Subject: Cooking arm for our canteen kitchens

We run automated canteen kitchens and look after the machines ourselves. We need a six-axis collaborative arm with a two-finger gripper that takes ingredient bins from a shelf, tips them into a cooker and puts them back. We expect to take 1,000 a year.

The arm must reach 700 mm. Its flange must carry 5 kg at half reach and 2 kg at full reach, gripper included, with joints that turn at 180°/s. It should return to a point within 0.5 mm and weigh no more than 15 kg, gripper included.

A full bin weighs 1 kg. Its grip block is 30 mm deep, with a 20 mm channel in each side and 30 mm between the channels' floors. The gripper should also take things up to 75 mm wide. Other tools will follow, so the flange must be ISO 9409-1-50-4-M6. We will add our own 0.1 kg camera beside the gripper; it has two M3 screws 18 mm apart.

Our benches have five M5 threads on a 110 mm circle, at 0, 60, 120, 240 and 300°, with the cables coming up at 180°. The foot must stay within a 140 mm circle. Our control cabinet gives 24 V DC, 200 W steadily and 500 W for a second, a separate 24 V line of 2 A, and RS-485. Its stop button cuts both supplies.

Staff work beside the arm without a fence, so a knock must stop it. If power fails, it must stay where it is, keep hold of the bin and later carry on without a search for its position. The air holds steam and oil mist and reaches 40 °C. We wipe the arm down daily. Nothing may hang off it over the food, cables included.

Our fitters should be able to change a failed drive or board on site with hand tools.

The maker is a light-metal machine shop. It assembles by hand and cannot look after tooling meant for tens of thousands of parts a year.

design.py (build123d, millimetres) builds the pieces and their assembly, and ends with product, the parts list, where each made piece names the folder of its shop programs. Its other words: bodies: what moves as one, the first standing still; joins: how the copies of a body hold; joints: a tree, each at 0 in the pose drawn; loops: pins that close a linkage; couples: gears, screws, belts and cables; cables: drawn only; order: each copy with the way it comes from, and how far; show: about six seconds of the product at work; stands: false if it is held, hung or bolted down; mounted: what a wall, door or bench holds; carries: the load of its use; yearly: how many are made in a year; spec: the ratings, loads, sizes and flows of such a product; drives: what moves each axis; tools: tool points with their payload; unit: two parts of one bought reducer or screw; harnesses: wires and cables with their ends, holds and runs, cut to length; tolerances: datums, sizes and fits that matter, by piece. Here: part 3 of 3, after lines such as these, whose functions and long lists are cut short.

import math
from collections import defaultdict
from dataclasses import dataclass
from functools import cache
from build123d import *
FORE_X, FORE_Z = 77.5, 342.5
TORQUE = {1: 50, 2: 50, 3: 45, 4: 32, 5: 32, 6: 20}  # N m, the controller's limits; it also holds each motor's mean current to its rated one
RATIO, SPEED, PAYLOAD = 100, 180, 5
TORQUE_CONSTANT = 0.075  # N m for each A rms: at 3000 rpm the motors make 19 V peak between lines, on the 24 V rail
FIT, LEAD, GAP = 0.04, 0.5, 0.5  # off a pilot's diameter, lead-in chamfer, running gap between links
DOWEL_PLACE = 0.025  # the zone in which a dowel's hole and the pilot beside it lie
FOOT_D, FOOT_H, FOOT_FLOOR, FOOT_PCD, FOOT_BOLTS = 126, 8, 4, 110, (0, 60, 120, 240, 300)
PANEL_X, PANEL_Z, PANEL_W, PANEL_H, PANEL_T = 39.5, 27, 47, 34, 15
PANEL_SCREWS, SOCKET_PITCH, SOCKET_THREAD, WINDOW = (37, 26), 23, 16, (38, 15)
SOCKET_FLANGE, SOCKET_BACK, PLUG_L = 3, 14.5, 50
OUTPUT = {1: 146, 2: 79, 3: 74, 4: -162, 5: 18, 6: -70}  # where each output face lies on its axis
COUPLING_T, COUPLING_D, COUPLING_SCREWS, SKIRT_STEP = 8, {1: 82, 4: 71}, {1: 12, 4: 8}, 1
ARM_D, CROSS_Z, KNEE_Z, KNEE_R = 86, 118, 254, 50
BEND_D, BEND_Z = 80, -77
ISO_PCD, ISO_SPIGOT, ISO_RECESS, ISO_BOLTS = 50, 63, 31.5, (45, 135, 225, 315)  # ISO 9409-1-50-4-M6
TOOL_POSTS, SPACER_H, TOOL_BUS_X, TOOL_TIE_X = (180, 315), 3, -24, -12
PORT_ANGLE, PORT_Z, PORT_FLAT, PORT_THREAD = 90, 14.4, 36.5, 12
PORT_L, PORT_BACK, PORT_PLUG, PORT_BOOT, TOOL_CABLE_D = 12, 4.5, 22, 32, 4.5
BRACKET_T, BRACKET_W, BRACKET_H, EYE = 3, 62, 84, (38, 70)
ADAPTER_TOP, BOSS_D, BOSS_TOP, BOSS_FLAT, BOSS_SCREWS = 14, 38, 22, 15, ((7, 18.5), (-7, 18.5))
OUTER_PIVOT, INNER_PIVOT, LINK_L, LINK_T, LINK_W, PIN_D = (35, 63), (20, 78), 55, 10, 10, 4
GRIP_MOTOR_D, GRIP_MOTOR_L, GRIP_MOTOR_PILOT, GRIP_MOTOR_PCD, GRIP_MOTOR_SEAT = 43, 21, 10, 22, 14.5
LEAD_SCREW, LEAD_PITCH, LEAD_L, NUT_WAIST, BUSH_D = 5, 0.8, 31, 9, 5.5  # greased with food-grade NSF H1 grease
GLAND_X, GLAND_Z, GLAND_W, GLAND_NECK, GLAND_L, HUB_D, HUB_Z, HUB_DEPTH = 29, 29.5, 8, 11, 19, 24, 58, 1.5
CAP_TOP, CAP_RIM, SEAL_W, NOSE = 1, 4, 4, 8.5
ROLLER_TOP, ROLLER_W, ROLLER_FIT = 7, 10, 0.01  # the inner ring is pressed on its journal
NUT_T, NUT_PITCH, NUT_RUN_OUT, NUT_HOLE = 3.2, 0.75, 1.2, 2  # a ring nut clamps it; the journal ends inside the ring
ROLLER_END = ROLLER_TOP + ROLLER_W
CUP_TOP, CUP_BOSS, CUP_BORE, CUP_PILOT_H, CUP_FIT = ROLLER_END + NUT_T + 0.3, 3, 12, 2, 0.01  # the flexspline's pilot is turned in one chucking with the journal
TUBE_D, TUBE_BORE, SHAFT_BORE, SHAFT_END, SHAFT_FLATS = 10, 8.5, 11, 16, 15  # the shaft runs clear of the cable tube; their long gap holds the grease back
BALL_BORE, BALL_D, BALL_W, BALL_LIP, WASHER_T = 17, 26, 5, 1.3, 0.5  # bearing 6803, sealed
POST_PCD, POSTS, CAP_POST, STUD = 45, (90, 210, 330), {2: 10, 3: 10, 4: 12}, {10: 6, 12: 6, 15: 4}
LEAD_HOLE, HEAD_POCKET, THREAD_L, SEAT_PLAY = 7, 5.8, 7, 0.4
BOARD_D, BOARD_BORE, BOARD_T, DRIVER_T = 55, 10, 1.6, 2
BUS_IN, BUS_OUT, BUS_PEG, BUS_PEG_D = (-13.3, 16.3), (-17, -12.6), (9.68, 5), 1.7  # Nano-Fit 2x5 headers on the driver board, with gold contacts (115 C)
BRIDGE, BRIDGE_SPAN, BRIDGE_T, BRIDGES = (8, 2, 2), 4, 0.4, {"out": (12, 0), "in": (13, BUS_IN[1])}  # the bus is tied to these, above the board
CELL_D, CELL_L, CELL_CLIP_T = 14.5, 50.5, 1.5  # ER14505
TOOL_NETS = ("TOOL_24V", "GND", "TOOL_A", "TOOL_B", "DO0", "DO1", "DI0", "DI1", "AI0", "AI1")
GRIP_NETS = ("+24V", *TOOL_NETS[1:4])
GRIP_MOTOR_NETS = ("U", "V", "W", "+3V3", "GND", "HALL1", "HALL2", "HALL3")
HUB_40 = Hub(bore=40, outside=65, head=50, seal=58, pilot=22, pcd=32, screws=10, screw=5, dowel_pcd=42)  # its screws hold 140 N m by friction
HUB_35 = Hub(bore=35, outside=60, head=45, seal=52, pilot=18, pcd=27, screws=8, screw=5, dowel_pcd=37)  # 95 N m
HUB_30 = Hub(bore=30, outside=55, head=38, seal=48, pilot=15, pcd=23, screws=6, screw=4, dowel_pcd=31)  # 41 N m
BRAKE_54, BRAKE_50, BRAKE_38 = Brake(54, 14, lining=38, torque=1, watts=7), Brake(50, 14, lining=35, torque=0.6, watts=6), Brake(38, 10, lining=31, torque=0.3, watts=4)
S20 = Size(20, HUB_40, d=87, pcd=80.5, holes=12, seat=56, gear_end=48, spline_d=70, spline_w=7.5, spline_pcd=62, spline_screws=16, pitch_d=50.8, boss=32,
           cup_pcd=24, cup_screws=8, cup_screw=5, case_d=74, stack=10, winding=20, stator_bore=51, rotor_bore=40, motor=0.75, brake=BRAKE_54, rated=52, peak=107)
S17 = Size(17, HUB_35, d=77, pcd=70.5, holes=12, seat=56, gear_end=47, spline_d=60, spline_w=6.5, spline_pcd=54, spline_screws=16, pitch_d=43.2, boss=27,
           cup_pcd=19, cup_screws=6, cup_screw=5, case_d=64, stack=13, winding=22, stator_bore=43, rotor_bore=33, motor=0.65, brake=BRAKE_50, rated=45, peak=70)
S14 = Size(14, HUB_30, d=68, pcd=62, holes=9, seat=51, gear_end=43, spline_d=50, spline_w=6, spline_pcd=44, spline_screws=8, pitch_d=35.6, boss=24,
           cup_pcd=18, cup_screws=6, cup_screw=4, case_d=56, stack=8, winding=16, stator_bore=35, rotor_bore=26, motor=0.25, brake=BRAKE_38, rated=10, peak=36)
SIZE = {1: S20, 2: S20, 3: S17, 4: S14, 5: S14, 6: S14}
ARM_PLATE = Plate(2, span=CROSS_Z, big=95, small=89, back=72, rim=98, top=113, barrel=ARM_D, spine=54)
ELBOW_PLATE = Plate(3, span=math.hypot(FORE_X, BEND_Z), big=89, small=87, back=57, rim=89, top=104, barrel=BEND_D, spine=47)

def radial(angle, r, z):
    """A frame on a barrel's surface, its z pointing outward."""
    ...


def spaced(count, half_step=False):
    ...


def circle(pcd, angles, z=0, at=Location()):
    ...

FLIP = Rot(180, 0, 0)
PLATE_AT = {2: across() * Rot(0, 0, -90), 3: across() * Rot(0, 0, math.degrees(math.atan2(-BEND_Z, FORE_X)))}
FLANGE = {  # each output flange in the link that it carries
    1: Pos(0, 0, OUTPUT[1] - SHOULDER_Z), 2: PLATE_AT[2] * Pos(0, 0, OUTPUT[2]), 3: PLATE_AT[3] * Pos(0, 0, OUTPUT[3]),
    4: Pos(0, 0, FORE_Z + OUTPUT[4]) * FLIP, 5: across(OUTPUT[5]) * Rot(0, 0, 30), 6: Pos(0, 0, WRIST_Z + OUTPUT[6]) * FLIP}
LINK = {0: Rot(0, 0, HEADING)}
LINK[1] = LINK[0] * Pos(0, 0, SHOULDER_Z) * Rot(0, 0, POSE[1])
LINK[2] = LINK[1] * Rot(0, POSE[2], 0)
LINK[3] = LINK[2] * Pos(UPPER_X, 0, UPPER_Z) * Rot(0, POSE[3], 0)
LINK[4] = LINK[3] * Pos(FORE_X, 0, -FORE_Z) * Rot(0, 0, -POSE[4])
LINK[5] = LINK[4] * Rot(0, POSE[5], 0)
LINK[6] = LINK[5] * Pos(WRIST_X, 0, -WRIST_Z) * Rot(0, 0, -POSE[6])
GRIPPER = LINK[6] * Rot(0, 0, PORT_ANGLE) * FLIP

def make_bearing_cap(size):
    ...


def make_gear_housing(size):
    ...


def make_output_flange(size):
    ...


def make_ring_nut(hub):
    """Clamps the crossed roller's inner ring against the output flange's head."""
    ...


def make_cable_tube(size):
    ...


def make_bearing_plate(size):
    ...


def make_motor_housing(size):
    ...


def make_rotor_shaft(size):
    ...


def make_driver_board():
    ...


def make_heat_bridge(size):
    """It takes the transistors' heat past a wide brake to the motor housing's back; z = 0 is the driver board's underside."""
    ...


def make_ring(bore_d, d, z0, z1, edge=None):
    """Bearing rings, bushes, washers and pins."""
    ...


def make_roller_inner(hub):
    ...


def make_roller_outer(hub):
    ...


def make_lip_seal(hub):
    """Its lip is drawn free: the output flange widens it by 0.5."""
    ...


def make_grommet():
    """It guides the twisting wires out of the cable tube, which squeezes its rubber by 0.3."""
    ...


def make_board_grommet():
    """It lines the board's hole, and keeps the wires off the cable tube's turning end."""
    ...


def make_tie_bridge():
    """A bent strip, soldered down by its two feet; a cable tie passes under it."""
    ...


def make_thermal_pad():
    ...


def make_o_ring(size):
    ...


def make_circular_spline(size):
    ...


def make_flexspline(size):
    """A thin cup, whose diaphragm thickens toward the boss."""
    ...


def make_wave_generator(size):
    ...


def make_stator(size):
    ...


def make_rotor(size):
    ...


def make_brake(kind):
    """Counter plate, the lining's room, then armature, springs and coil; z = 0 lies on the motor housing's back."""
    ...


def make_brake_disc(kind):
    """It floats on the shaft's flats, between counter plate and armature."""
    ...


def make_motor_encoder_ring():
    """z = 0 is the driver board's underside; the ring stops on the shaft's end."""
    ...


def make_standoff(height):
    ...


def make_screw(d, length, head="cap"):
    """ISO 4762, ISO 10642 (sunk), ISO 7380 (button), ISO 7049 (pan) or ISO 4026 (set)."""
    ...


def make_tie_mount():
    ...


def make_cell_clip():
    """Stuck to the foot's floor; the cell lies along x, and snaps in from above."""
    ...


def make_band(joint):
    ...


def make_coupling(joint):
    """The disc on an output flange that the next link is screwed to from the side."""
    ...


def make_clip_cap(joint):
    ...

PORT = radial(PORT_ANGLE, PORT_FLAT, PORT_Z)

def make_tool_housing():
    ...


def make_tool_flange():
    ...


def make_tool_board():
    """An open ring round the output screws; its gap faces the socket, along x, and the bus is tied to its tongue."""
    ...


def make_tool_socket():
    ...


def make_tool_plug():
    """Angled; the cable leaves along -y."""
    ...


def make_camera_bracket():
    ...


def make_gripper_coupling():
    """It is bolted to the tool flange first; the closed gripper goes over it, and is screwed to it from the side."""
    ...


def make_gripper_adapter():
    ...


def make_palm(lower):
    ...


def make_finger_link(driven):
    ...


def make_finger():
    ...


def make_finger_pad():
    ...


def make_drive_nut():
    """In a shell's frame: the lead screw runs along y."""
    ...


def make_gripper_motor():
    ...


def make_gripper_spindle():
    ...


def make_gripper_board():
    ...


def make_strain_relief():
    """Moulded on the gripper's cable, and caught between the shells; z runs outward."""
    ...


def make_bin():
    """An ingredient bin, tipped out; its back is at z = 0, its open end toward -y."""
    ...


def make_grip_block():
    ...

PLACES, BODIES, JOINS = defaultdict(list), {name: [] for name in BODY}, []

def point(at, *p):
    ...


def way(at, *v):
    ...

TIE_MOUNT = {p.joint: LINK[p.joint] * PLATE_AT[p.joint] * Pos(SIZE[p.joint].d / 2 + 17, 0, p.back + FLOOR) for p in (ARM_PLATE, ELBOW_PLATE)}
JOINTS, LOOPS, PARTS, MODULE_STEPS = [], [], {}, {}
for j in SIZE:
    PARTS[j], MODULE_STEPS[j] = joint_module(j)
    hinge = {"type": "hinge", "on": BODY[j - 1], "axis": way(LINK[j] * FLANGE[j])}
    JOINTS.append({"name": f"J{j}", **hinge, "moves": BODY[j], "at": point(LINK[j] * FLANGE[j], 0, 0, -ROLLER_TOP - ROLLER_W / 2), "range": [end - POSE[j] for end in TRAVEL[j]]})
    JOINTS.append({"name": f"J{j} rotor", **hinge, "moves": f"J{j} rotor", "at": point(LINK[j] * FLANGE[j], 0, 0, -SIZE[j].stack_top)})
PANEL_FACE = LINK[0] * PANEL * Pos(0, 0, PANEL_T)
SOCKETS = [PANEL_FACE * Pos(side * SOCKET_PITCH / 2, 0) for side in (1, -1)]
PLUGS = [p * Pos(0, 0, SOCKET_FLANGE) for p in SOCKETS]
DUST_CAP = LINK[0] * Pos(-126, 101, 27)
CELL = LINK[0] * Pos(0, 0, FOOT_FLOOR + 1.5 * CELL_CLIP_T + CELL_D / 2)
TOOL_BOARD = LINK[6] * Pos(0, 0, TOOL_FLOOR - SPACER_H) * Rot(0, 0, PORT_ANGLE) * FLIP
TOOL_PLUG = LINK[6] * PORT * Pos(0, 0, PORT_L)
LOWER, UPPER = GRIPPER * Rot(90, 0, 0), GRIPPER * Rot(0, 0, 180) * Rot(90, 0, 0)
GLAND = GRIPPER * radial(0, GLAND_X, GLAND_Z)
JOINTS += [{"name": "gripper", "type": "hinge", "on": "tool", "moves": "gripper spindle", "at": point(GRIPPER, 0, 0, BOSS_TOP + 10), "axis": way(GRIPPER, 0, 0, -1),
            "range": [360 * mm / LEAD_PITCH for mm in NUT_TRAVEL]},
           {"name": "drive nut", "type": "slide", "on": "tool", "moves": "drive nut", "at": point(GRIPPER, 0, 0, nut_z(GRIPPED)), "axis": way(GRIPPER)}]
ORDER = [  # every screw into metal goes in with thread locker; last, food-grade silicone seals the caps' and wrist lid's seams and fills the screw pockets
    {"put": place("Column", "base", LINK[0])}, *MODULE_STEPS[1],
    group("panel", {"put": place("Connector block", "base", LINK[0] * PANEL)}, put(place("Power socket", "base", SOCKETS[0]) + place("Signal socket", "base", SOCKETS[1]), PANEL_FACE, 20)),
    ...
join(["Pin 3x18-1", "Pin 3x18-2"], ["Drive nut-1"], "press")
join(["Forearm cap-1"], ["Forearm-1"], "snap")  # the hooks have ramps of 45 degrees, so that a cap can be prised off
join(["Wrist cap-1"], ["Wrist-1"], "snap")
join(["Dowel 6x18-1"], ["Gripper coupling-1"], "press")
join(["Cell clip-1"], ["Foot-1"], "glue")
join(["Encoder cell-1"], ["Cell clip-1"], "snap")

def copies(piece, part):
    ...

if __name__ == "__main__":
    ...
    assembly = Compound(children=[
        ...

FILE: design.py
        *copies("Wrist cap", make_clip_cap(6)),  # Wrist cap
        *copies("J1 band", make_band(1)),  # J1 band
        *copies("J2 band", make_band(2)),  # J2 band
        *copies("J3 band", make_band(3)),  # J3 band
        *copies("J4 band", make_band(4)),  # J4 band
        *copies("J5 band", make_band(5)),  # J5 band
        *copies("J6 band", make_band(6)),  # J6 band
        *copies("J1 coupling", make_coupling(1)),  # J1 coupling
        *copies("J4 coupling", make_coupling(4)),  # J4 coupling
        *copies("Gear housing 20", make_gear_housing(S20)),  # Gear housing 20
        *copies("Bearing cap 20", make_bearing_cap(S20)),  # Bearing cap 20
        *copies("Bearing plate 20", make_bearing_plate(S20)),  # Bearing plate 20
        *copies("Motor housing 20", make_motor_housing(S20)),  # Motor housing 20
        *copies("Heat bridge 20", make_heat_bridge(S20)),  # Heat bridge 20
        *copies("Rotor shaft 20", make_rotor_shaft(S20)),  # Rotor shaft 20
        *copies("Cable tube 20", make_cable_tube(S20)),  # Cable tube 20
        *copies("Output flange 20", make_output_flange(S20)),  # Output flange 20
        *copies("Ring nut 40", make_ring_nut(HUB_40)),  # Ring nut 40
        *copies("Circular spline 20", make_circular_spline(S20)),  # Circular spline 20
        *copies("Flexspline 20", make_flexspline(S20)),  # Flexspline 20
        *copies("Wave generator 20", make_wave_generator(S20)),  # Wave generator 20
        *copies("Stator 70", make_stator(S20)),  # Stator 70
        *copies("Rotor 70", make_rotor(S20)),  # Rotor 70
        *copies("O-ring 70", make_o_ring(S20)),  # O-ring 70
        *copies("Gear housing 17", make_gear_housing(S17)),  # Gear housing 17
        *copies("Bearing cap 17", make_bearing_cap(S17)),  # Bearing cap 17
        *copies("Bearing plate 17", make_bearing_plate(S17)),  # Bearing plate 17
        *copies("Motor housing 17", make_motor_housing(S17)),  # Motor housing 17
        *copies("Heat bridge 17", make_heat_bridge(S17)),  # Heat bridge 17
        *copies("Rotor shaft 17", make_rotor_shaft(S17)),  # Rotor shaft 17
        *copies("Cable tube 17", make_cable_tube(S17)),  # Cable tube 17
        *copies("Output flange 17", make_output_flange(S17)),  # Output flange 17
        *copies("Ring nut 35", make_ring_nut(HUB_35)),  # Ring nut 35
        *copies("Circular spline 17", make_circular_spline(S17)),  # Circular spline 17
        *copies("Flexspline 17", make_flexspline(S17)),  # Flexspline 17
        *copies("Wave generator 17", make_wave_generator(S17)),  # Wave generator 17
        *copies("Stator 60", make_stator(S17)),  # Stator 60
        *copies("Rotor 60", make_rotor(S17)),  # Rotor 60
        *copies("O-ring 60", make_o_ring(S17)),  # O-ring 60
        *copies("Gear housing 14", make_gear_housing(S14)),  # Gear housing 14
        *copies("Bearing cap 14", make_bearing_cap(S14)),  # Bearing cap 14
        *copies("Bearing plate 14", make_bearing_plate(S14)),  # Bearing plate 14
        *copies("Motor housing 14", make_motor_housing(S14)),  # Motor housing 14
        *copies("Rotor shaft 14", make_rotor_shaft(S14)),  # Rotor shaft 14
        *copies("Cable tube 14", make_cable_tube(S14)),  # Cable tube 14
        *copies("Output flange 14", make_output_flange(S14)),  # Output flange 14
        *copies("Ring nut 30", make_ring_nut(HUB_30)),  # Ring nut 30
        *copies("Circular spline 14", make_circular_spline(S14)),  # Circular spline 14
        *copies("Flexspline 14", make_flexspline(S14)),  # Flexspline 14
        *copies("Wave generator 14", make_wave_generator(S14)),  # Wave generator 14
        *copies("Stator 50", make_stator(S14)),  # Stator 50
        *copies("Rotor 50", make_rotor(S14)),  # Rotor 50
        *copies("O-ring 50", make_o_ring(S14)),  # O-ring 50
        *copies("Crossed roller outer ring 40", make_roller_outer(HUB_40)),  # Crossed roller outer ring 40
        *copies("Crossed roller inner ring 40", make_roller_inner(HUB_40)),  # Crossed roller inner ring 40
        *copies("Lip seal 50", make_lip_seal(HUB_40)),  # Lip seal 50
        *copies("Crossed roller outer ring 35", make_roller_outer(HUB_35)),  # Crossed roller outer ring 35
        *copies("Crossed roller inner ring 35", make_roller_inner(HUB_35)),  # Crossed roller inner ring 35
        *copies("Lip seal 45", make_lip_seal(HUB_35)),  # Lip seal 45
        *copies("Crossed roller outer ring 30", make_roller_outer(HUB_30)),  # Crossed roller outer ring 30
        *copies("Crossed roller inner ring 30", make_roller_inner(HUB_30)),  # Crossed roller inner ring 30
        *copies("Lip seal 38", make_lip_seal(HUB_30)),  # Lip seal 38
        *copies("Ball bearing outer ring", make_ring(20.2, BALL_D, 0, BALL_W, 0.3)),  # Ball bearing outer ring
        *copies("Ball bearing inner ring", make_ring(BALL_BORE, 19.9, 0, BALL_W)),  # Ball bearing inner ring
        *copies("Wave washer", make_ring(22, BALL_D - 0.3, 0, WASHER_T)),  # Wave washer
        *copies("Brake 54", make_brake(BRAKE_54)),  # Brake 54
        *copies("Brake disc 54", make_brake_disc(BRAKE_54)),  # Brake disc 54
        *copies("Brake 50", make_brake(BRAKE_50)),  # Brake 50
        *copies("Brake disc 50", make_brake_disc(BRAKE_50)),  # Brake disc 50
        *copies("Brake 38", make_brake(BRAKE_38)),  # Brake 38
        *copies("Brake disc 38", make_brake_disc(BRAKE_38)),  # Brake disc 38
        *copies("Motor encoder ring", make_motor_encoder_ring()),  # Motor encoder ring
        *copies("Encoder cell", make_ring(0, CELL_D, -CELL_L / 2, CELL_L / 2, LEAD)),  # Encoder cell
        *copies("Cell clip", make_cell_clip()),  # Cell clip
        *copies("Driver board", make_driver_board()),  # Driver board
        *copies("Thermal pad", make_thermal_pad()),  # Thermal pad
        *copies("Board grommet", make_board_grommet()),  # Board grommet
        *copies("Tie bridge", make_tie_bridge()),  # Tie bridge
        *copies("Grommet", make_grommet()),  # Grommet
        *copies("Tie mount", make_tie_mount()),  # Tie mount
        *copies("Tool housing", make_tool_housing()),  # Tool housing
        *copies("Tool flange", make_tool_flange()),  # Tool flange
        *copies("Tool board", make_tool_board()),  # Tool board
        *copies("Tool socket", make_tool_socket()),  # Tool socket
        *copies("Tool plug", make_tool_plug()),  # Tool plug
        *copies("Camera bracket", make_camera_bracket()),  # Camera bracket
        *copies("Gripper coupling", make_gripper_coupling()),  # Gripper coupling
        *copies("Gripper adapter", make_gripper_adapter()),  # Gripper adapter
        *copies("Gripper motor", make_gripper_motor()),  # Gripper motor
        *copies("Gripper spindle", make_gripper_spindle()),  # Gripper spindle
        *copies("Gripper board", make_gripper_board()),  # Gripper board
        *copies("Drive nut", make_drive_nut()),  # Drive nut
        *copies("Finger", make_finger()),  # Finger
        *copies("Finger pad", make_finger_pad()),  # Finger pad
        *copies("Strain relief", make_strain_relief()),  # Strain relief
        *copies("Bin", make_bin()),  # Bin
        *copies("Grip block", make_grip_block()),  # Grip block
        *copies("Gripper lower shell", make_palm(lower=True)),  # Gripper lower shell
        *copies("Gripper upper shell", make_palm(lower=False)),  # Gripper upper shell
        *copies("Outer link", make_finger_link(driven=True)),  # Outer link
        *copies("Inner link", make_finger_link(driven=False)),  # Inner link
        *copies("Bush", make_ring(PIN_D + FIT, BUSH_D, 0, LINK_T, 0.3)),  # Bush
        *copies("Standoff 15", make_standoff(15)),  # Standoff 15
        *copies("Standoff 12", make_standoff(12)),  # Standoff 12
        *copies("Standoff 10", make_standoff(10)),  # Standoff 10
        *copies("Spacer", make_ring(2.7, 5, 0, SPACER_H)),  # Spacer
        *copies("Dowel 3x8", make_ring(0, 3, 0, 8, 0.3)),  # Dowel 3x8
        *copies("Dowel 6x18", make_ring(0, 6, 0, 18, 0.3)),  # Dowel 6x18
        *copies("Pin 3x18", make_ring(0, 3, 0, 18, 0.3)),  # Pin 3x18
        *copies("Pin 4x18", make_ring(0, 4, 0, 18, 0.3)),  # Pin 4x18
        *copies("Pin 4x24", make_ring(0, 4, 0, 24, 0.3)),  # Pin 4x24
        *copies("Screw M2.5x8", make_screw(2.5, 8)),  # Screw M2.5x8
        *copies("Screw M2.5x6", make_screw(2.5, 6)),  # Screw M2.5x6
        *copies("Screw M2.5x10", make_screw(2.5, 10)),  # Screw M2.5x10
        *copies("Screw M2.5x18", make_screw(2.5, 18)),  # Screw M2.5x18
        *copies("Screw M2.5x20", make_screw(2.5, 20)),  # Screw M2.5x20
        *copies("Screw M3x12", make_screw(3, 12)),  # Screw M3x12
        *copies("Screw M3x14", make_screw(3, 14)),  # Screw M3x14
        *copies("Screw M3x20", make_screw(3, 20)),  # Screw M3x20
        *copies("Screw M3x30", make_screw(3, 30)),  # Screw M3x30
        *copies("Screw M3x45", make_screw(3, 45)),  # Screw M3x45
        *copies("Screw M3x50", make_screw(3, 50)),  # Screw M3x50
        *copies("Screw M3x55", make_screw(3, 55)),  # Screw M3x55
        *copies("Screw M3x60", make_screw(3, 60)),  # Screw M3x60
        *copies("Screw M4x10", make_screw(4, 10)),  # Screw M4x10
        *copies("Screw M4x12", make_screw(4, 12)),  # Screw M4x12
        *copies("Screw M4x16", make_screw(4, 16)),  # Screw M4x16
        *copies("Screw M4x20", make_screw(4, 20)),  # Screw M4x20
        *copies("Screw M5x10", make_screw(5, 10)),  # Screw M5x10
        *copies("Screw M5x12", make_screw(5, 12)),  # Screw M5x12
        *copies("Screw M6x16", make_screw(6, 16)),  # Screw M6x16
        *copies("Sunk screw M3x8", make_screw(3, 8, "sunk")),  # Sunk screw M3x8
        *copies("Button screw M2.5x3", make_screw(2.5, 3, "button")),  # Button screw M2.5x3
        *copies("Set screw M2.5x2.5", make_screw(2.5, 2.5, "set")),  # Set screw M2.5x2.5
        *copies("Set screw M2.5x3", make_screw(2.5, 3, "set")),  # Set screw M2.5x3
        *copies("Lid screw 2.9x13", make_screw(2.9, 13, "pan")),  # Lid screw 2.9x13
    ])


def thread(d, pitch, z0, z1, male=False, at=Location()):
    return {"male": male, "d": d, "pitch": pitch, "from": point(at, 0, 0, z0), "to": point(at, 0, 0, z1)}


def made(material, finish, *names, **more):
    return {name: {"folder": name.lower().replace(" ", "_"), "material": material, "finish": finish, **more} for name in names}


def bought(name, material, finish, grams, **more):
    return {"bought": name, "material": material, "finish": finish, "grams": grams, **more}

def doweled(at, pilot, pcd, angle, side=1):
    """A face with a pilot and a dowel's hole, which go in at once; side is the way, along the place's z, that the hole runs."""
    face, skin, hole = point(at, pilot / 2 + 1, 0, 0), point(at, pilot / 2, 0, 1.5), point(at * Rot(0, 0, angle), pcd / 2, 0, 2 * side)
    return {"datums": [face, skin], "features": [{"at": p, "position": DOWEL_PLACE} for p in (skin, hole)]}


def hub_doweled(hub, at=Location(), male=False):
    return doweled(at, hub.pilot - FIT * male, hub.dowel_pcd, 180 / hub.screws, -1 if male else 1)


def module_pieces(size, gear_grams, motor_grams):
    n, d = size.name, size.spline_d
    gear = f"strain wave reducer, high-torque cup component set {n} with hollow wave generator, {RATIO} to 1, {size.peak} N m peak"
    motor = f"frameless torque motor {d} x {size.stack}, bore {size.rotor_bore}, {size.motor} N m, 24 V, {TORQUE_CONSTANT} N m/A"
    return {**made(ALUMINIUM, SILVER, *[f"{piece} {n}" for piece in ("Gear housing", "Bearing cap", "Bearing plate", "Motor housing", "Cable tube")]),
            **made("steel C45", "blackened steel", f"Rotor shaft {n}"),
            **made("aluminium 7075-T6", GREY, f"Output flange {n}", threads=[thread(size.hub.thread, NUT_PITCH, -CUP_TOP, -ROLLER_END, True)]),
            **{f"{piece} {n}": bought(gear, "alloy steel", "bright steel", g) for piece, g in zip(("Circular spline", "Flexspline", "Wave generator"), gear_grams)},
            f"Stator {d}": bought(motor, "laminated silicon steel, copper", "copper", motor_grams[0]),
            f"Rotor {d}": bought(motor, "steel ring with neodymium magnets", "nickel", motor_grams[1]), f"O-ring {d}": {"bought": f"ORING {d}x1.5"}}


def hub_pieces(hub, grams, rating):
    bearing = f"crossed roller bearing CRBH{hub.bore}{ROLLER_W}, one-piece rings, {rating} kN"
    return {**{f"Crossed roller {side} ring {hub.bore}": bought(bearing, "bearing steel", "ground steel", g) for side, g in zip(("outer", "inner"), grams)},
            **made("steel C45", "blackened steel", f"Ring nut {hub.bore}", threads=[thread(hub.thread, NUT_PITCH, -ROLLER_END, -ROLLER_END - NUT_T)]),
            f"Lip seal {hub.head}": bought(f"shaft seal G {hub.head} x {hub.seal} x {SEAL_W}, NBR", "rubber NBR", "black rubber", 4)}


def brake_pieces(kind, grams, disc_grams):
    name = f"thin spring-applied brake {kind.torque} N m, 24 V {kind.watts} W, bore {SHAFT_END}, {kind.d} x {kind.h}"
    tapped = [thread(2.5, 0.45, 0, THREAD_L, at=p) for p in circle(POST_PCD, POSTS, -kind.h) if kind.wide]
    return {f"Brake {kind.d}": bought(name, "steel, copper", "zinc steel", grams, threads=tapped),
            f"Brake disc {kind.d}": bought(name, "steel with friction lining", "blackened steel", disc_grams)}


ALUMINIUM, SILVER, GREY, WHITE, BLACK = "aluminium 6061-T6", "aluminium", "grey anodised aluminium", "white paint", "black anodised"
STANDARD = {"Screw": "ISO4762", "Sunk screw": "ISO10642", "Button screw": "ISO7380", "Set screw": "ISO4026", "Lid screw": "TAPPING", "Dowel": "ISO2338", "Pin": "ISO2338"}
SPINDLE_MOTOR = "flat brushless motor 43 x 21, 24 V, 0.09 N m at 1500 rpm, Hall sensors, with M5 lead screw"
POWER_PLUG, SIGNAL_PLUG = "circular cable plug M15, 2 pins, 60 V 25 A", "circular cable plug M15, 4 pins, 60 V 5 A"
BASE_THREADS = [thread(SOCKET_THREAD, 1, 0, -SOCKET_BACK, True), thread(15, 1, 11, SOCKET_FLANGE, True)]

# ---- Wiring
# +24V, GND: from the control box (24 V, 20.8 A, behind a 15 A time-lag fuse) by the power plug. The controller caps the arm's mean current at 8.3 A; it takes up to 20.8 A for a second while it speeds up.
#   Each board passes the rail on through three contacts, FEED1 to FEED3, each behind its own 5 A time-lag fuse. Three wires a pole run as far as J3, and one from there on.
# BRAKE_24V: from the box (2 A fuse) by the signal plug, for the brake coils (1.4 A) and the gate drivers' enable inputs.
#   The stop button opens both rails, so that the bridges go dead and the brakes close without any firmware, and take the arm's energy; in other stops the box's resistor takes it.
#   The box's release button feeds this rail alone: the controllers wake, and lift a chosen brake while the motors have no supply.
# +5V, +3V3: made on each board (0.6 A), for its encoder, controller and bus transceiver.
# CELL: 3.6 V, some microamps a joint, from the cell in the foot by J1's board (plug J5, blocking diode and resistor); with it the turn counters go on counting without power.
# BUS_A, BUS_B: RS-485 from the signal plug, from board to board, ended by 120 ohms on the tool board. A TVS array clamps the pair at each board's inlet.
# J1 to J6: the motor on its board's bridge (pads J3), the brake on its switch Q7 (plug J4), the rotor's magnet ring under U5 (absolute angle, 18 bits) and U6 (whole turns).
# TOOL_24V: +24V behind the tool board's 1.5 A fuse, by the tool socket and cable to the gripper board, whose driver U4 runs the gripper's motor (plug J2, with its Hall sensors).
# TOOL_A, TOOL_B: the tool's own RS-485, behind the tool board's controller; its transceivers bear 24 V on these lines.
BUS_AMPS, BUS_WAYS = (8.3, 7, 5.5, 3.3, 2.6, 1.9, 1.4), (3, 3, 3, 1, 1, 1, 1)  # without end, and wires a pole: into J1, then out of each joint
BUS_PINS = {"BUS_A": [1], "GND": [2, 3, 4], "CELL": [5], "BUS_B": [6], "+24V": [7, 8, 9], "BRAKE_24V": [10]}
BASE_PINS = {"+24V": ["power.1"] * 3, "GND": ["power.2"] * 3, "BUS_A": ["signal.1"], "BUS_B": ["signal.2"], "BRAKE_24V": ["signal.3"]}
TOOL_BUS = ("+24V", "GND", "BUS_A", "BUS_B")
BUS_FREE = {0: (36, 70), 1: (230,), 2: (198, 290), 3: (200, 115), 4: (300,), 5: (190,), 6: (124,)}  # free lengths between the ties
OUT_LOOP, IN_STUB, TOOL_STUB, BRAKE_LEAD, CELL_LEAD = 39, 6.1, 4.4, 26, 90
MOTOR_LEAD = {20: (30.5, 16), 17: (30, 18), 14: (21, 20)}  # length, AWG
TOOL_LEAD, TOOL_LOOP, GRIP_LEAD, GRIP_MOTOR_LEAD = 24, 152, 44, 47
BASE_LEAD = {"Power": (133, 90, 118), "Signal": (98, 62, 102)}  # length, and how far aside and out it ends on the mounting face
TIE_Z, TOOL_TIE_Z = {3: BRIDGE[2] + 2.4, 1: BRIDGE[2] + 1.6}, BOARD_T + 2.8
DRIVER = dict(zip(SIZE, PLACES["Driver board"]))
COLOURS = ("brown", "white", "pink", "yellow", "black", "grey", "red", "violet", "orange", "green")
TOOL_PINS, TOOL_TAILS = (1, 3, *range(5, 13)), LINK[6] * PORT * Pos(0, 0, -PORT_BACK) * FLIP


def plug(j, ref, **more):
    return {"board": PARTS[j]["board"], "ref": ref, **more}


def end(copy, by, at, out=(0, 0, 1), row=(0, 1, 0), **more):
    return {"on": copy, "by": by, "at": point(at), "out": way(at, *out), "row": way(at, *row), **more}


def tie(copy, at, **more):
    return {"tie": copy, "at": point(at), "along": way(at, 1, 0, 0), **more}


def led(at, *points):
    return [point(at, *p) for p in points]


def bridge_tie(j, side, **more):
    ways = BUS_WAYS[j if side == "out" else j - 1]
    return tie(PARTS[j][f"{side} bridge"], DRIVER[j] * Pos(*BRIDGES[side], DRIVER_T + TIE_Z[ways]), **more)


def bus_wires(k):
    """Out of joint k, or for 0 out of the base's sockets. BUS_A and BUS_B are twisted into a pair before the bundle is laid up."""
    near = {net: [f"out.{pin}" for pin in pins] for net, pins in BUS_PINS.items()} if k else BASE_PINS
    far = BUS_PINS if k + 1 in SIZE else {net: [pin] for pin, net in enumerate(TOOL_BUS, 1)}
    power, amps, coils = 20 if BUS_WAYS[k] > 1 else 22, round(BUS_AMPS[k] / BUS_WAYS[k], 1), round(sum(SIZE[j].brake.watts for j in SIZE if j > k) / 24, 2)
    kinds = {"+24V": (power, "red", amps), "GND": (power, "black", amps), "BUS_A": (26, "white", 0.05), "BUS_B": (26, "blue", 0.05), "BRAKE_24V": (24, "orange", coils), "CELL": (26, "violet", 0.01)}
    return [[f"FEED{n}>{net}" if k and net == "+24V" else net, start, f"in.{pin}", f"AWG{awg} flex PTFE {colour}", load]
            for net, (awg, colour, load) in kinds.items() for n, (start, pin) in enumerate(zip(near.get(net, []), far.get(net, [])[:BUS_WAYS[k]]), 1)]


def module_leads(j):
    size, at, kind = SIZE[j], DRIVER[j], SIZE[j].brake
    length, awg = MOTOR_LEAD[size.name]
    motor = end(PARTS[j]["stator"], "lead", at * Pos(-size.lead_r, 0, size.winding_end - size.board), pitch=2)
    outlet = Rot(0, 0, -65) * Pos(kind.d / 2 - 4, 0, -kind.post) if kind.wide else radial(-65, kind.d / 2, -7.5)
    brake = end(PARTS[j]["brake"], "lead", at * outlet, (0, 0.6, 0.8), (1, 0, 0))
    return [{"name": f"J{j} motor leads", "after": f"@J{j} driver", "ends": {"motor": motor, "pads": plug(j, "J3", out=way(at, 0, 0, -1))}, "runs": [["motor", length, "pads"]],
             "wires": [[net, f"motor.{k}", f"pads.{k}", f"AWG{awg} PTFE {colour}", round(size.motor / TORQUE_CONSTANT, 1)] for k, (net, colour) in enumerate(zip("UVW", ("yellow", "red", "black")), 1)]},
            {"name": f"J{j} brake leads", "after": f"@J{j} driver", "ends": {"brake": brake, "plug": plug(j, "J4")}, "runs": [["brake", BRAKE_LEAD, *led(at, (16, -17, -5.5), (22, -9, -2.5)), "plug"]],
             "wires": [[net, f"brake.{k}", f"plug.{k}", "AWG26 PTFE blue", round(kind.watts / 24, 2)] for k, net in enumerate(("BRAKE_24V", "BRAKE"), 1)]}]


def bus_plug(j, ref, **more):
    return plug(j, ref, keyed="Nano-Fit's two keyings: black in, natural out", **more)


def bus_cable(j):
    """From a joint's board through its hollow shaft, where it twists, and through the link to the next board."""
    out, link = LINK[j] * FLANGE[j], LINK[j]
    holds, free = {"t1": bridge_tie(j, "out")}, list(BUS_FREE[j])
    loose, run = [], ["out", OUT_LOOP, *led(DRIVER[j], (13, BUS_OUT[1], 6), (21, BUS_OUT[1] / 2, 6.5)), "t1", free.pop(0),
                      *led(DRIVER[j], (2, 0, 4), (0, 0, -8)), *led(out, (0, 0, -40), (0, 0, 0))]
    if j in TIE_MOUNT:
        plate = {2: ARM_PLATE, 3: ELBOW_PLATE}[j]
        holds["t2"] = tie(f"Tie mount-{j - 1}", TIE_MOUNT[j] * Pos(0, 0, 6))
        loose = [{"via": [*run, *led(out, (5, 0, 14), (20, 0, 20), (42, 0, 11)), "t2"], "cover": "twisted"}]
        run = ["t2", free.pop(0), *led(link * PLATE_AT[j], (plate.span - 34, 0, plate.back + 18), (plate.span - 12, 0, plate.back + 12), (plate.span, 0, plate.back - 12))]
    run += led(link, *{1: [(0, 0, -100), (12, -18, -50)], 2: [(0, 25, CROSS_Z + 8), (0, -5, 175), (8, -18, 235)], 3: [(FORE_X - 14, 30, BEND_Z + 5)],
                       4: [(0, -8, 153), (0, -32, 129), (0, -52, 112), (0, -63, 88), (-4, -68, 50)], 5: [(7, 30.5, 0), (22, 30.5, 4), (41, 24, 17)], 6: [(0, -1.5, 17)]}[j])
    if j + 1 in SIZE:
        holds["t3"], far = bridge_tie(j + 1, "in"), bus_plug(j + 1, "J1")
    else:
        holds["t3"], far = tie("Tool board-1", TOOL_BOARD * Pos(TOOL_TIE_X, 0, TOOL_TIE_Z)), {"board": "Tool board-1", "ref": "J1", "mm2": 0.5, "amps": 5}  # Pico-Lock 2.0
    runs = [*loose, {"via": [*run, "t3"], "cover": "braid" if loose else "twisted"}, ["t3", IN_STUB if j + 1 in SIZE else TOOL_STUB, "in"]]
    return {"name": f"Bus through J{j}", "after": f"@J{j} driver", "ends": {"out": bus_plug(j, "J2"), "in": {**far, "fitted_in_place": True}},
            "holds": holds, "runs": runs, "wires": bus_wires(j)}


def base_cable(name, at, d, kind, cores):
    """It goes on to the control box."""
    length, aside, out = BASE_LEAD[name]
    tail = at * Pos(-aside, d / 2 + 0.5 - PANEL_Z, out)
    return {"name": f"{name} cable", "ends": {"plug": end(f"{name} plug boot-1", "mould", at * Pos(0, 0, PLUG_L)), "box": {"by": "open", "at": point(tail), "out": way(tail, 1, 0, 0)}},
            "runs": [["plug", length, "box"]], "cables": [{"kind": kind, "d": d, "from": "plug", "to": "box", "cores": cores}]}


def ring_of_pins(at, pcd, pins):
    return {str(pin): point(p) for pin, p in zip(pins, circle(pcd, spaced(len(pins)), 0, at))}


TOOL_CORES = [(net, str(pin), colour, amps) for net, pin, colour, amps in zip(GRIP_NETS, TOOL_PINS, COLOURS, (0.9, 0.9, 0.05, 0.05))]
HARNESSES = [
    *[harness for j in SIZE for harness in (*module_leads(j), bus_cable(j))],
    {"name": "Base", "after": "Power socket-1",
     "ends": {"power": end("Power socket-1", "solder", SOCKETS[0] * Pos(0, 0, -SOCKET_BACK) * FLIP, pitch=4, mm2=2.5),
              "signal": end("Signal socket-1", "solder", SOCKETS[1] * Pos(0, 0, -SOCKET_BACK) * FLIP, pitch=3),
              "in": bus_plug(1, "J1", after="@panel")},
     "holds": {"y": {"at": point(LINK[0], -12, 0, PANEL_Z), "along": way(LINK[0], 1, 0, 0)}, "t": bridge_tie(1, "in", after="@panel")},
     "runs": [["power", BUS_FREE[0][0], "y", BUS_FREE[0][1], *led(LINK[0], (14, -6, PANEL_Z + 1), (25, -13, 38)), "t", IN_STUB, "in"], {"via": ["signal", BUS_FREE[0][0], "y"], "cover": "twisted"}],
     "wires": bus_wires(0)},
    {"name": "Cell leads", "after": "@panel", "ends": {"cell": end("Encoder cell-1", "lead", CELL * radial(0, CELL_L / 2, 0)), "plug": plug(1, "J5")}, "runs": [["cell", CELL_LEAD, "plug"]],
     "wires": [["CELL_IN", "cell.1", "plug.1", "AWG28 PTFE red", 0.01], ["GND", "cell.2", "plug.2", "AWG28 PTFE black", 0.01]]},
    base_cable("Power", PLUGS[0], 8, "2x2.5 cable", [["+24V", "1", "1", "red", BUS_AMPS[0]], ["GND", "2", "2", "black", BUS_AMPS[0]]]),
    base_cable("Signal", PLUGS[1], 6.5, "3x0.5 screened twisted cable", [["BUS_A", "1", "1", "white", 0.05], ["BUS_B", "2", "2", "blue", 0.05], ["BRAKE_24V", "3", "3", "orange", 1.4]]),
    {"name": "Tool socket", "after": "Tool socket-1",
     "ends": {"board": {"board": "Tool board-1", "ref": "J2", "fitted_in_place": True},
              "socket": end("Tool socket-1", "lead", TOOL_TAILS, pins=ring_of_pins(TOOL_TAILS, 5.5, TOOL_PINS))},
     "runs": [["board", TOOL_LEAD, "socket"]],
     "wires": [[net, f"board.{k}", f"socket.{pin}", f"AWG28 PTFE {colour}", 0.9 if k < 3 else 0.1] for k, (net, pin, colour) in enumerate(zip(TOOL_NETS, TOOL_PINS, COLOURS), 1)]},
    {"name": "Gripper cable", "after": "Strain relief-1",
     "ends": {"plug": end("Tool plug-1", "mould", TOOL_PLUG * Pos(0, -PORT_BOOT, PORT_PLUG), (0, -1, 0), (1, 0, 0)), "board": {"board": "Gripper board-1", "ref": "J1", "fitted_in_place": True},
              "strip": {"by": "strip", "at": point(GLAND, 0, 0, -1.5), "along": way(GLAND, 0, 0, -1), "body": "tool"}},
     "holds": {"relief": {"by": "Strain relief-1", "at": point(GLAND, 0, 0, GLAND_L / 2), "along": way(GLAND)}},
     "runs": [["plug", TOOL_LOOP, *led(GRIPPER, (76, 49, -8), (92, 50, 7), (101, 29, 21), (86, 6, 28)), "relief", GLAND_L / 2 + 1.5, "strip", GRIP_LEAD, *led(LOWER, (24, 30, 8), (17, 34, 19.5), (10, 41, 21.5)), "board"]],
     "cables": [{"kind": "4x0.14 cable", "d": TOOL_CABLE_D, "from": "plug", "to": "strip", "cores": [[net, pin, pin, colour, amps] for net, pin, colour, amps in TOOL_CORES]}],
     "wires": [[net, f"strip.{pin}", f"board.{k}", f"AWG26 PTFE {colour}", amps] for k, (net, pin, colour, amps) in enumerate(TOOL_CORES, 1)]},
    {"name": "Gripper motor leads", "after": "@lower shell",
     "ends": {"motor": end("Gripper motor-1", "lead", GRIPPER * radial(195, GRIP_MOTOR_D / 2, BOSS_TOP + 6), row=(1, 0, 0), pitch=0.9), "board": {"board": "Gripper board-1", "ref": "J2"}},
     "runs": [["motor", GRIP_MOTOR_LEAD, *led(LOWER, (-25, 28, 11), (-19, 30, 19.5), (-9, 39, 22)), "board"]],
     "wires": [[net, f"motor.{k}", f"board.{k}", f"AWG28 PTFE {colour}", 0.8 if k < 4 else 0.02] for k, (net, colour) in enumerate(zip(GRIP_MOTOR_NETS, COLOURS), 1)]}]

SHOW = [  # J1 to J6, then seconds
    (0, 0, 0, 0, 14, -186, 1.1),
    (55, 12, -45, 25, -4, -222, 0.9), (115, 48, -52, 60, 53, -203, 1),
    (50, -5, -25, 20, -5, -216, 1), (0, 0, 0, 0, 14, -186, 0.9),
    (0, 0, 0, 0, 0, -380, 1.1), (0, 0, 0, 0, 0, -360, 0.3)]

product = {
    "name": "Six-axis collaborative kitchen arm with gripper",
    "yearly": 1000,
    "pieces": {
        **made("aluminium A356", WHITE, "Shoulder", "Upper arm plate", "Upper arm", "Elbow plate", "Elbow bend", "Forearm", "Wrist"),  # heat treated to T6 before machining
        **made("ABS", "white plastic", "Upper arm lid", "Elbow lid", "Wrist lid", "Shoulder cap", "Upper arm cap", "Elbow cap", "Forearm cap", "Wrist cap"),
        **made(ALUMINIUM, WHITE, "Column", "Gripper lower shell", "Gripper upper shell"),
        **made(ALUMINIUM, SILVER, "Connector block", "J1 coupling", "J4 coupling", "Tool housing", "Tool flange", "Heat bridge 20", "Heat bridge 17"),
        **made(ALUMINIUM, GREY, "Foot", *[f"J{j} band" for j in SIZE if j not in COUPLING_D]), **made("aluminium 5052-H32", GREY, "J1 band", "J4 band", flexible=True),
        **made(ALUMINIUM, BLACK, "Gripper coupling", "Gripper adapter", "Outer link", "Inner link", "Finger"),
        **made("aluminium 5052-H32", SILVER, "Camera bracket"), **made("brass C360", "brass", "Drive nut"), **made("rubber NBR", "black rubber", "Finger pad"),
        **made("FR4", "green", "Driver board", "Tool board", "Gripper board"),
        **module_pieces(S20, (130, 56, 84), (193, 72)), **module_pieces(S17, (75, 30, 45), (172, 66)), **module_pieces(S14, (45, 18, 27), (84, 33)),
        **hub_pieces(HUB_40, (93, 67), 10.6), **hub_pieces(HUB_35, (80, 55), 9.13), **hub_pieces(HUB_30, (72, 48), 8.36),
        "Ball bearing outer ring": {"bought": "BEARING 6803"}, "Ball bearing inner ring": {"bought": "BEARING 6803"},  # the sealed kind, 6803-2RS
        "Wave washer": bought("wave spring washer for a 26 mm bearing, free height 1.5", "spring steel", "blackened steel", 0.4),  # drawn flat, at its fitted height
        **brake_pieces(BRAKE_54, 150, 15), **brake_pieces(BRAKE_50, 125, 14), **brake_pieces(BRAKE_38, 62, 12),
        "Motor encoder ring": bought("Nonius encoder magnet ring 29, 32 and 31 pole pairs, on a hub with bore 16", "steel with bonded ferrite", "blackened steel", 12),
        "Encoder cell": bought("lithium back-up cell ER14505, 3.6 V 2.4 Ah, with leads", "steel", "blue plastic", 18),
        "Cell clip": bought("self-adhesive clip for 14.5 mm", "PA6", "white plastic", 2),
        **{f"Standoff {h}": bought(f"male-female hexagon standoff M2.5 x {h} + {stud}, brass", "brass", "brass", round(0.16 * h, 1),
                                   threads=[thread(2.5, 0.45, 0, -stud, True), thread(2.5, 0.45, h, h - 5)]) for h, stud in STUD.items()},
        "Board grommet": bought("grooved cable grommet for a 10 mm hole in a 2 mm wall, NBR", "rubber NBR", "black rubber", 0.3),
        "Thermal pad": bought("thermal pad 6 x 12 x 2.5, putty type, 6 W/mK, insulating", "silicone rubber", "grey rubber", 0.5),
        "Tie bridge": bought("surface-mount cable tie anchor 8 x 2", "tinned brass", "nickel", 0.1),
        "Spacer": bought("spacer sleeve 2.7 x 5 x 3, brass", "brass", "brass", 0.4),
        "Grommet": bought("push-in cable grommet for an 8.5 mm hole, NBR", "rubber NBR", "black rubber", 0.2),
        "Tie mount": bought("self-adhesive cable tie mount 12.5 x 12.5", "PA6", "white plastic", 0.4),
        **{f"{name} gasket": bought(f"{name.lower()} lid gasket, cut from self-adhesive closed-cell NBR sponge 1 mm", "rubber NBR", "black rubber", 0.4) for name in ("Upper arm", "Elbow")},
        "Power socket": bought("circular panel socket M16, 2 pins, 60 V 25 A", "brass", "nickel", 16, threads=BASE_THREADS),
        "Signal socket": bought("circular panel socket M16, 4 pins, 60 V 5 A", "brass", "nickel", 16, threads=BASE_THREADS),
        "Power plug": bought(POWER_PLUG, "brass", "nickel", 28, threads=[thread(15, 1, 0, 8.5)]), "Power plug boot": bought(POWER_PLUG, "PVC", "black plastic", 5),
        "Signal plug": bought(SIGNAL_PLUG, "brass", "nickel", 28, threads=[thread(15, 1, 0, 8.5)]), "Signal plug boot": bought(SIGNAL_PLUG, "PVC", "black plastic", 5),
        "Dust cap": bought("dust cap on a cord, for an M15 socket", "rubber", "black rubber", 8),
        "Tool socket": bought("circular connector M12 A with leads, 12 pins, panel thread M12 x 1, 30 V 1.5 A", "brass", "nickel", 10, threads=[thread(PORT_THREAD, 1, 0, -PORT_BACK, True), thread(12, 1, PORT_L, 4)]),
        "Tool plug": bought("angled cable plug M12 A, 12 pins, 30 V 1.5 A", "PA6", "black plastic", 14, threads=[thread(12, 1, 0, -7, True)]),
        "Gripper motor": bought(SPINDLE_MOTOR, "steel, copper", "blackened steel", 105, threads=[thread(3, 0.5, 0, 5, at=p) for p in circle(GRIP_MOTOR_PCD, (0, 180))]),
        "Gripper spindle": bought(SPINDLE_MOTOR, "stainless steel", "bright steel", 9, threads=[thread(LEAD_SCREW, LEAD_PITCH, GRIP_MOTOR_L + LEAD_L, GRIP_MOTOR_L, True)]),
        "Bush": bought("wrapped composite bush 4 x 5.5 x 10, PTFE lined", "steel, bronze, PTFE", "zinc steel", 0.8),
        "Strain relief": bought("moulded strain relief for a 4.5 mm cable", "TPU", "black rubber", 2),
        "Bin": bought("ingredient bin with grip block", "PP", "black plastic", 80, prop=True), "Grip block": bought("ingredient bin with grip block", "PP", "#e09a12 plastic", 15, prop=True),
        **{name: {"bought": f"{STANDARD[name.rpartition(' ')[0]]} {name.rpartition(' ')[2]}"} for name in PLACES if name.rpartition(" ")[0] in STANDARD},
    },
    "bodies": BODIES,
    "joins": JOINS,
    "joints": JOINTS,
    "loops": LOOPS,
    "couples": [*[{"follows": f"J{j} rotor", "drive": f"J{j}", "ratio": -RATIO, "between": [PARTS[j]["cam"], PARTS[j]["cup"]], "unit": True} for j in SIZE],
                {"follows": "drive nut", "drive": "gripper", "ratio": LEAD_PITCH / 360, "between": ["Drive nut-1", "Gripper spindle-1"]}],
    "drives": [*[{"joint": f"J{j}", "by": [PARTS[j]["stator"], PARTS[j]["rotor"]], "rated": SIZE[j].rated, "peak": SIZE[j].peak, "speed": SPEED, "brake": True} for j in SIZE],
               {"joint": "gripper", "by": ["Gripper motor-1", "Gripper spindle-1"], "rated": 0.09, "peak": 0.15, "speed": 9000}],
    "tools": [{"on": "Tool flange-1", "at": point(LINK[6]), "payload_kg": PAYLOAD}],
    "carries": [{"on": ["Tool flange-1"], "newtons": round(9.81 * PAYLOAD)}],
    # the dust cap's cord, which carries no current
    "cables": [{"d": 2.5, "finish": "black rubber", "through": [["base", point(PANEL_FACE, -PANEL_SCREWS[0] / 2, PANEL_SCREWS[1] / 2, 3), way(PANEL_FACE, -0.5, -0.3, 1)],
                                                                ["base", point(DUST_CAP), [0, 0, -1]]]}],
    "tolerances": {**{f"Output flange {size.name}": hub_doweled(size.hub, male=True) for size in (S20, S17, S14)},
                   **{f"J{j} coupling": hub_doweled(SIZE[j].hub) for j in COUPLING_D}, "Wrist": hub_doweled(HUB_30, FLANGE[5]), "Tool housing": hub_doweled(HUB_30, FLANGE[6]),
                   **{name: hub_doweled(SIZE[j].hub, Pos(0, 0, OUTPUT[j])) for j, name in ((2, "Upper arm plate"), (3, "Elbow plate"))},
                   "Tool flange": doweled(Location(), ISO_RECESS, ISO_PCD, 0), "Gripper coupling": doweled(Pos(0, 0, BRACKET_T) * FLIP, ISO_RECESS - FIT, ISO_PCD, -PORT_ANGLE, -1)},
    "harnesses": HARNESSES,
    "order": ORDER,
    "show": [{"move": {f"J{j}": angle for j, angle in zip(SIZE, angles)}, "seconds": seconds} for *angles, seconds in SHOW],
    "stands": False, "mounted": ["Foot-1"],
    "spec": {"grams": 12200 + 800 + 50, "volts": 24, "watts": 200,  # arm, gripper and, estimated, the camera bracket
             "loads": [{"joint": f"J{j}", "newton_metres": limit} for j, limit in TORQUE.items()],
             "mates": [["Foot-1", f"PCD {FOOT_PCD}"], ["Tool flange-1", f"PCD {ISO_PCD}"]]},
}
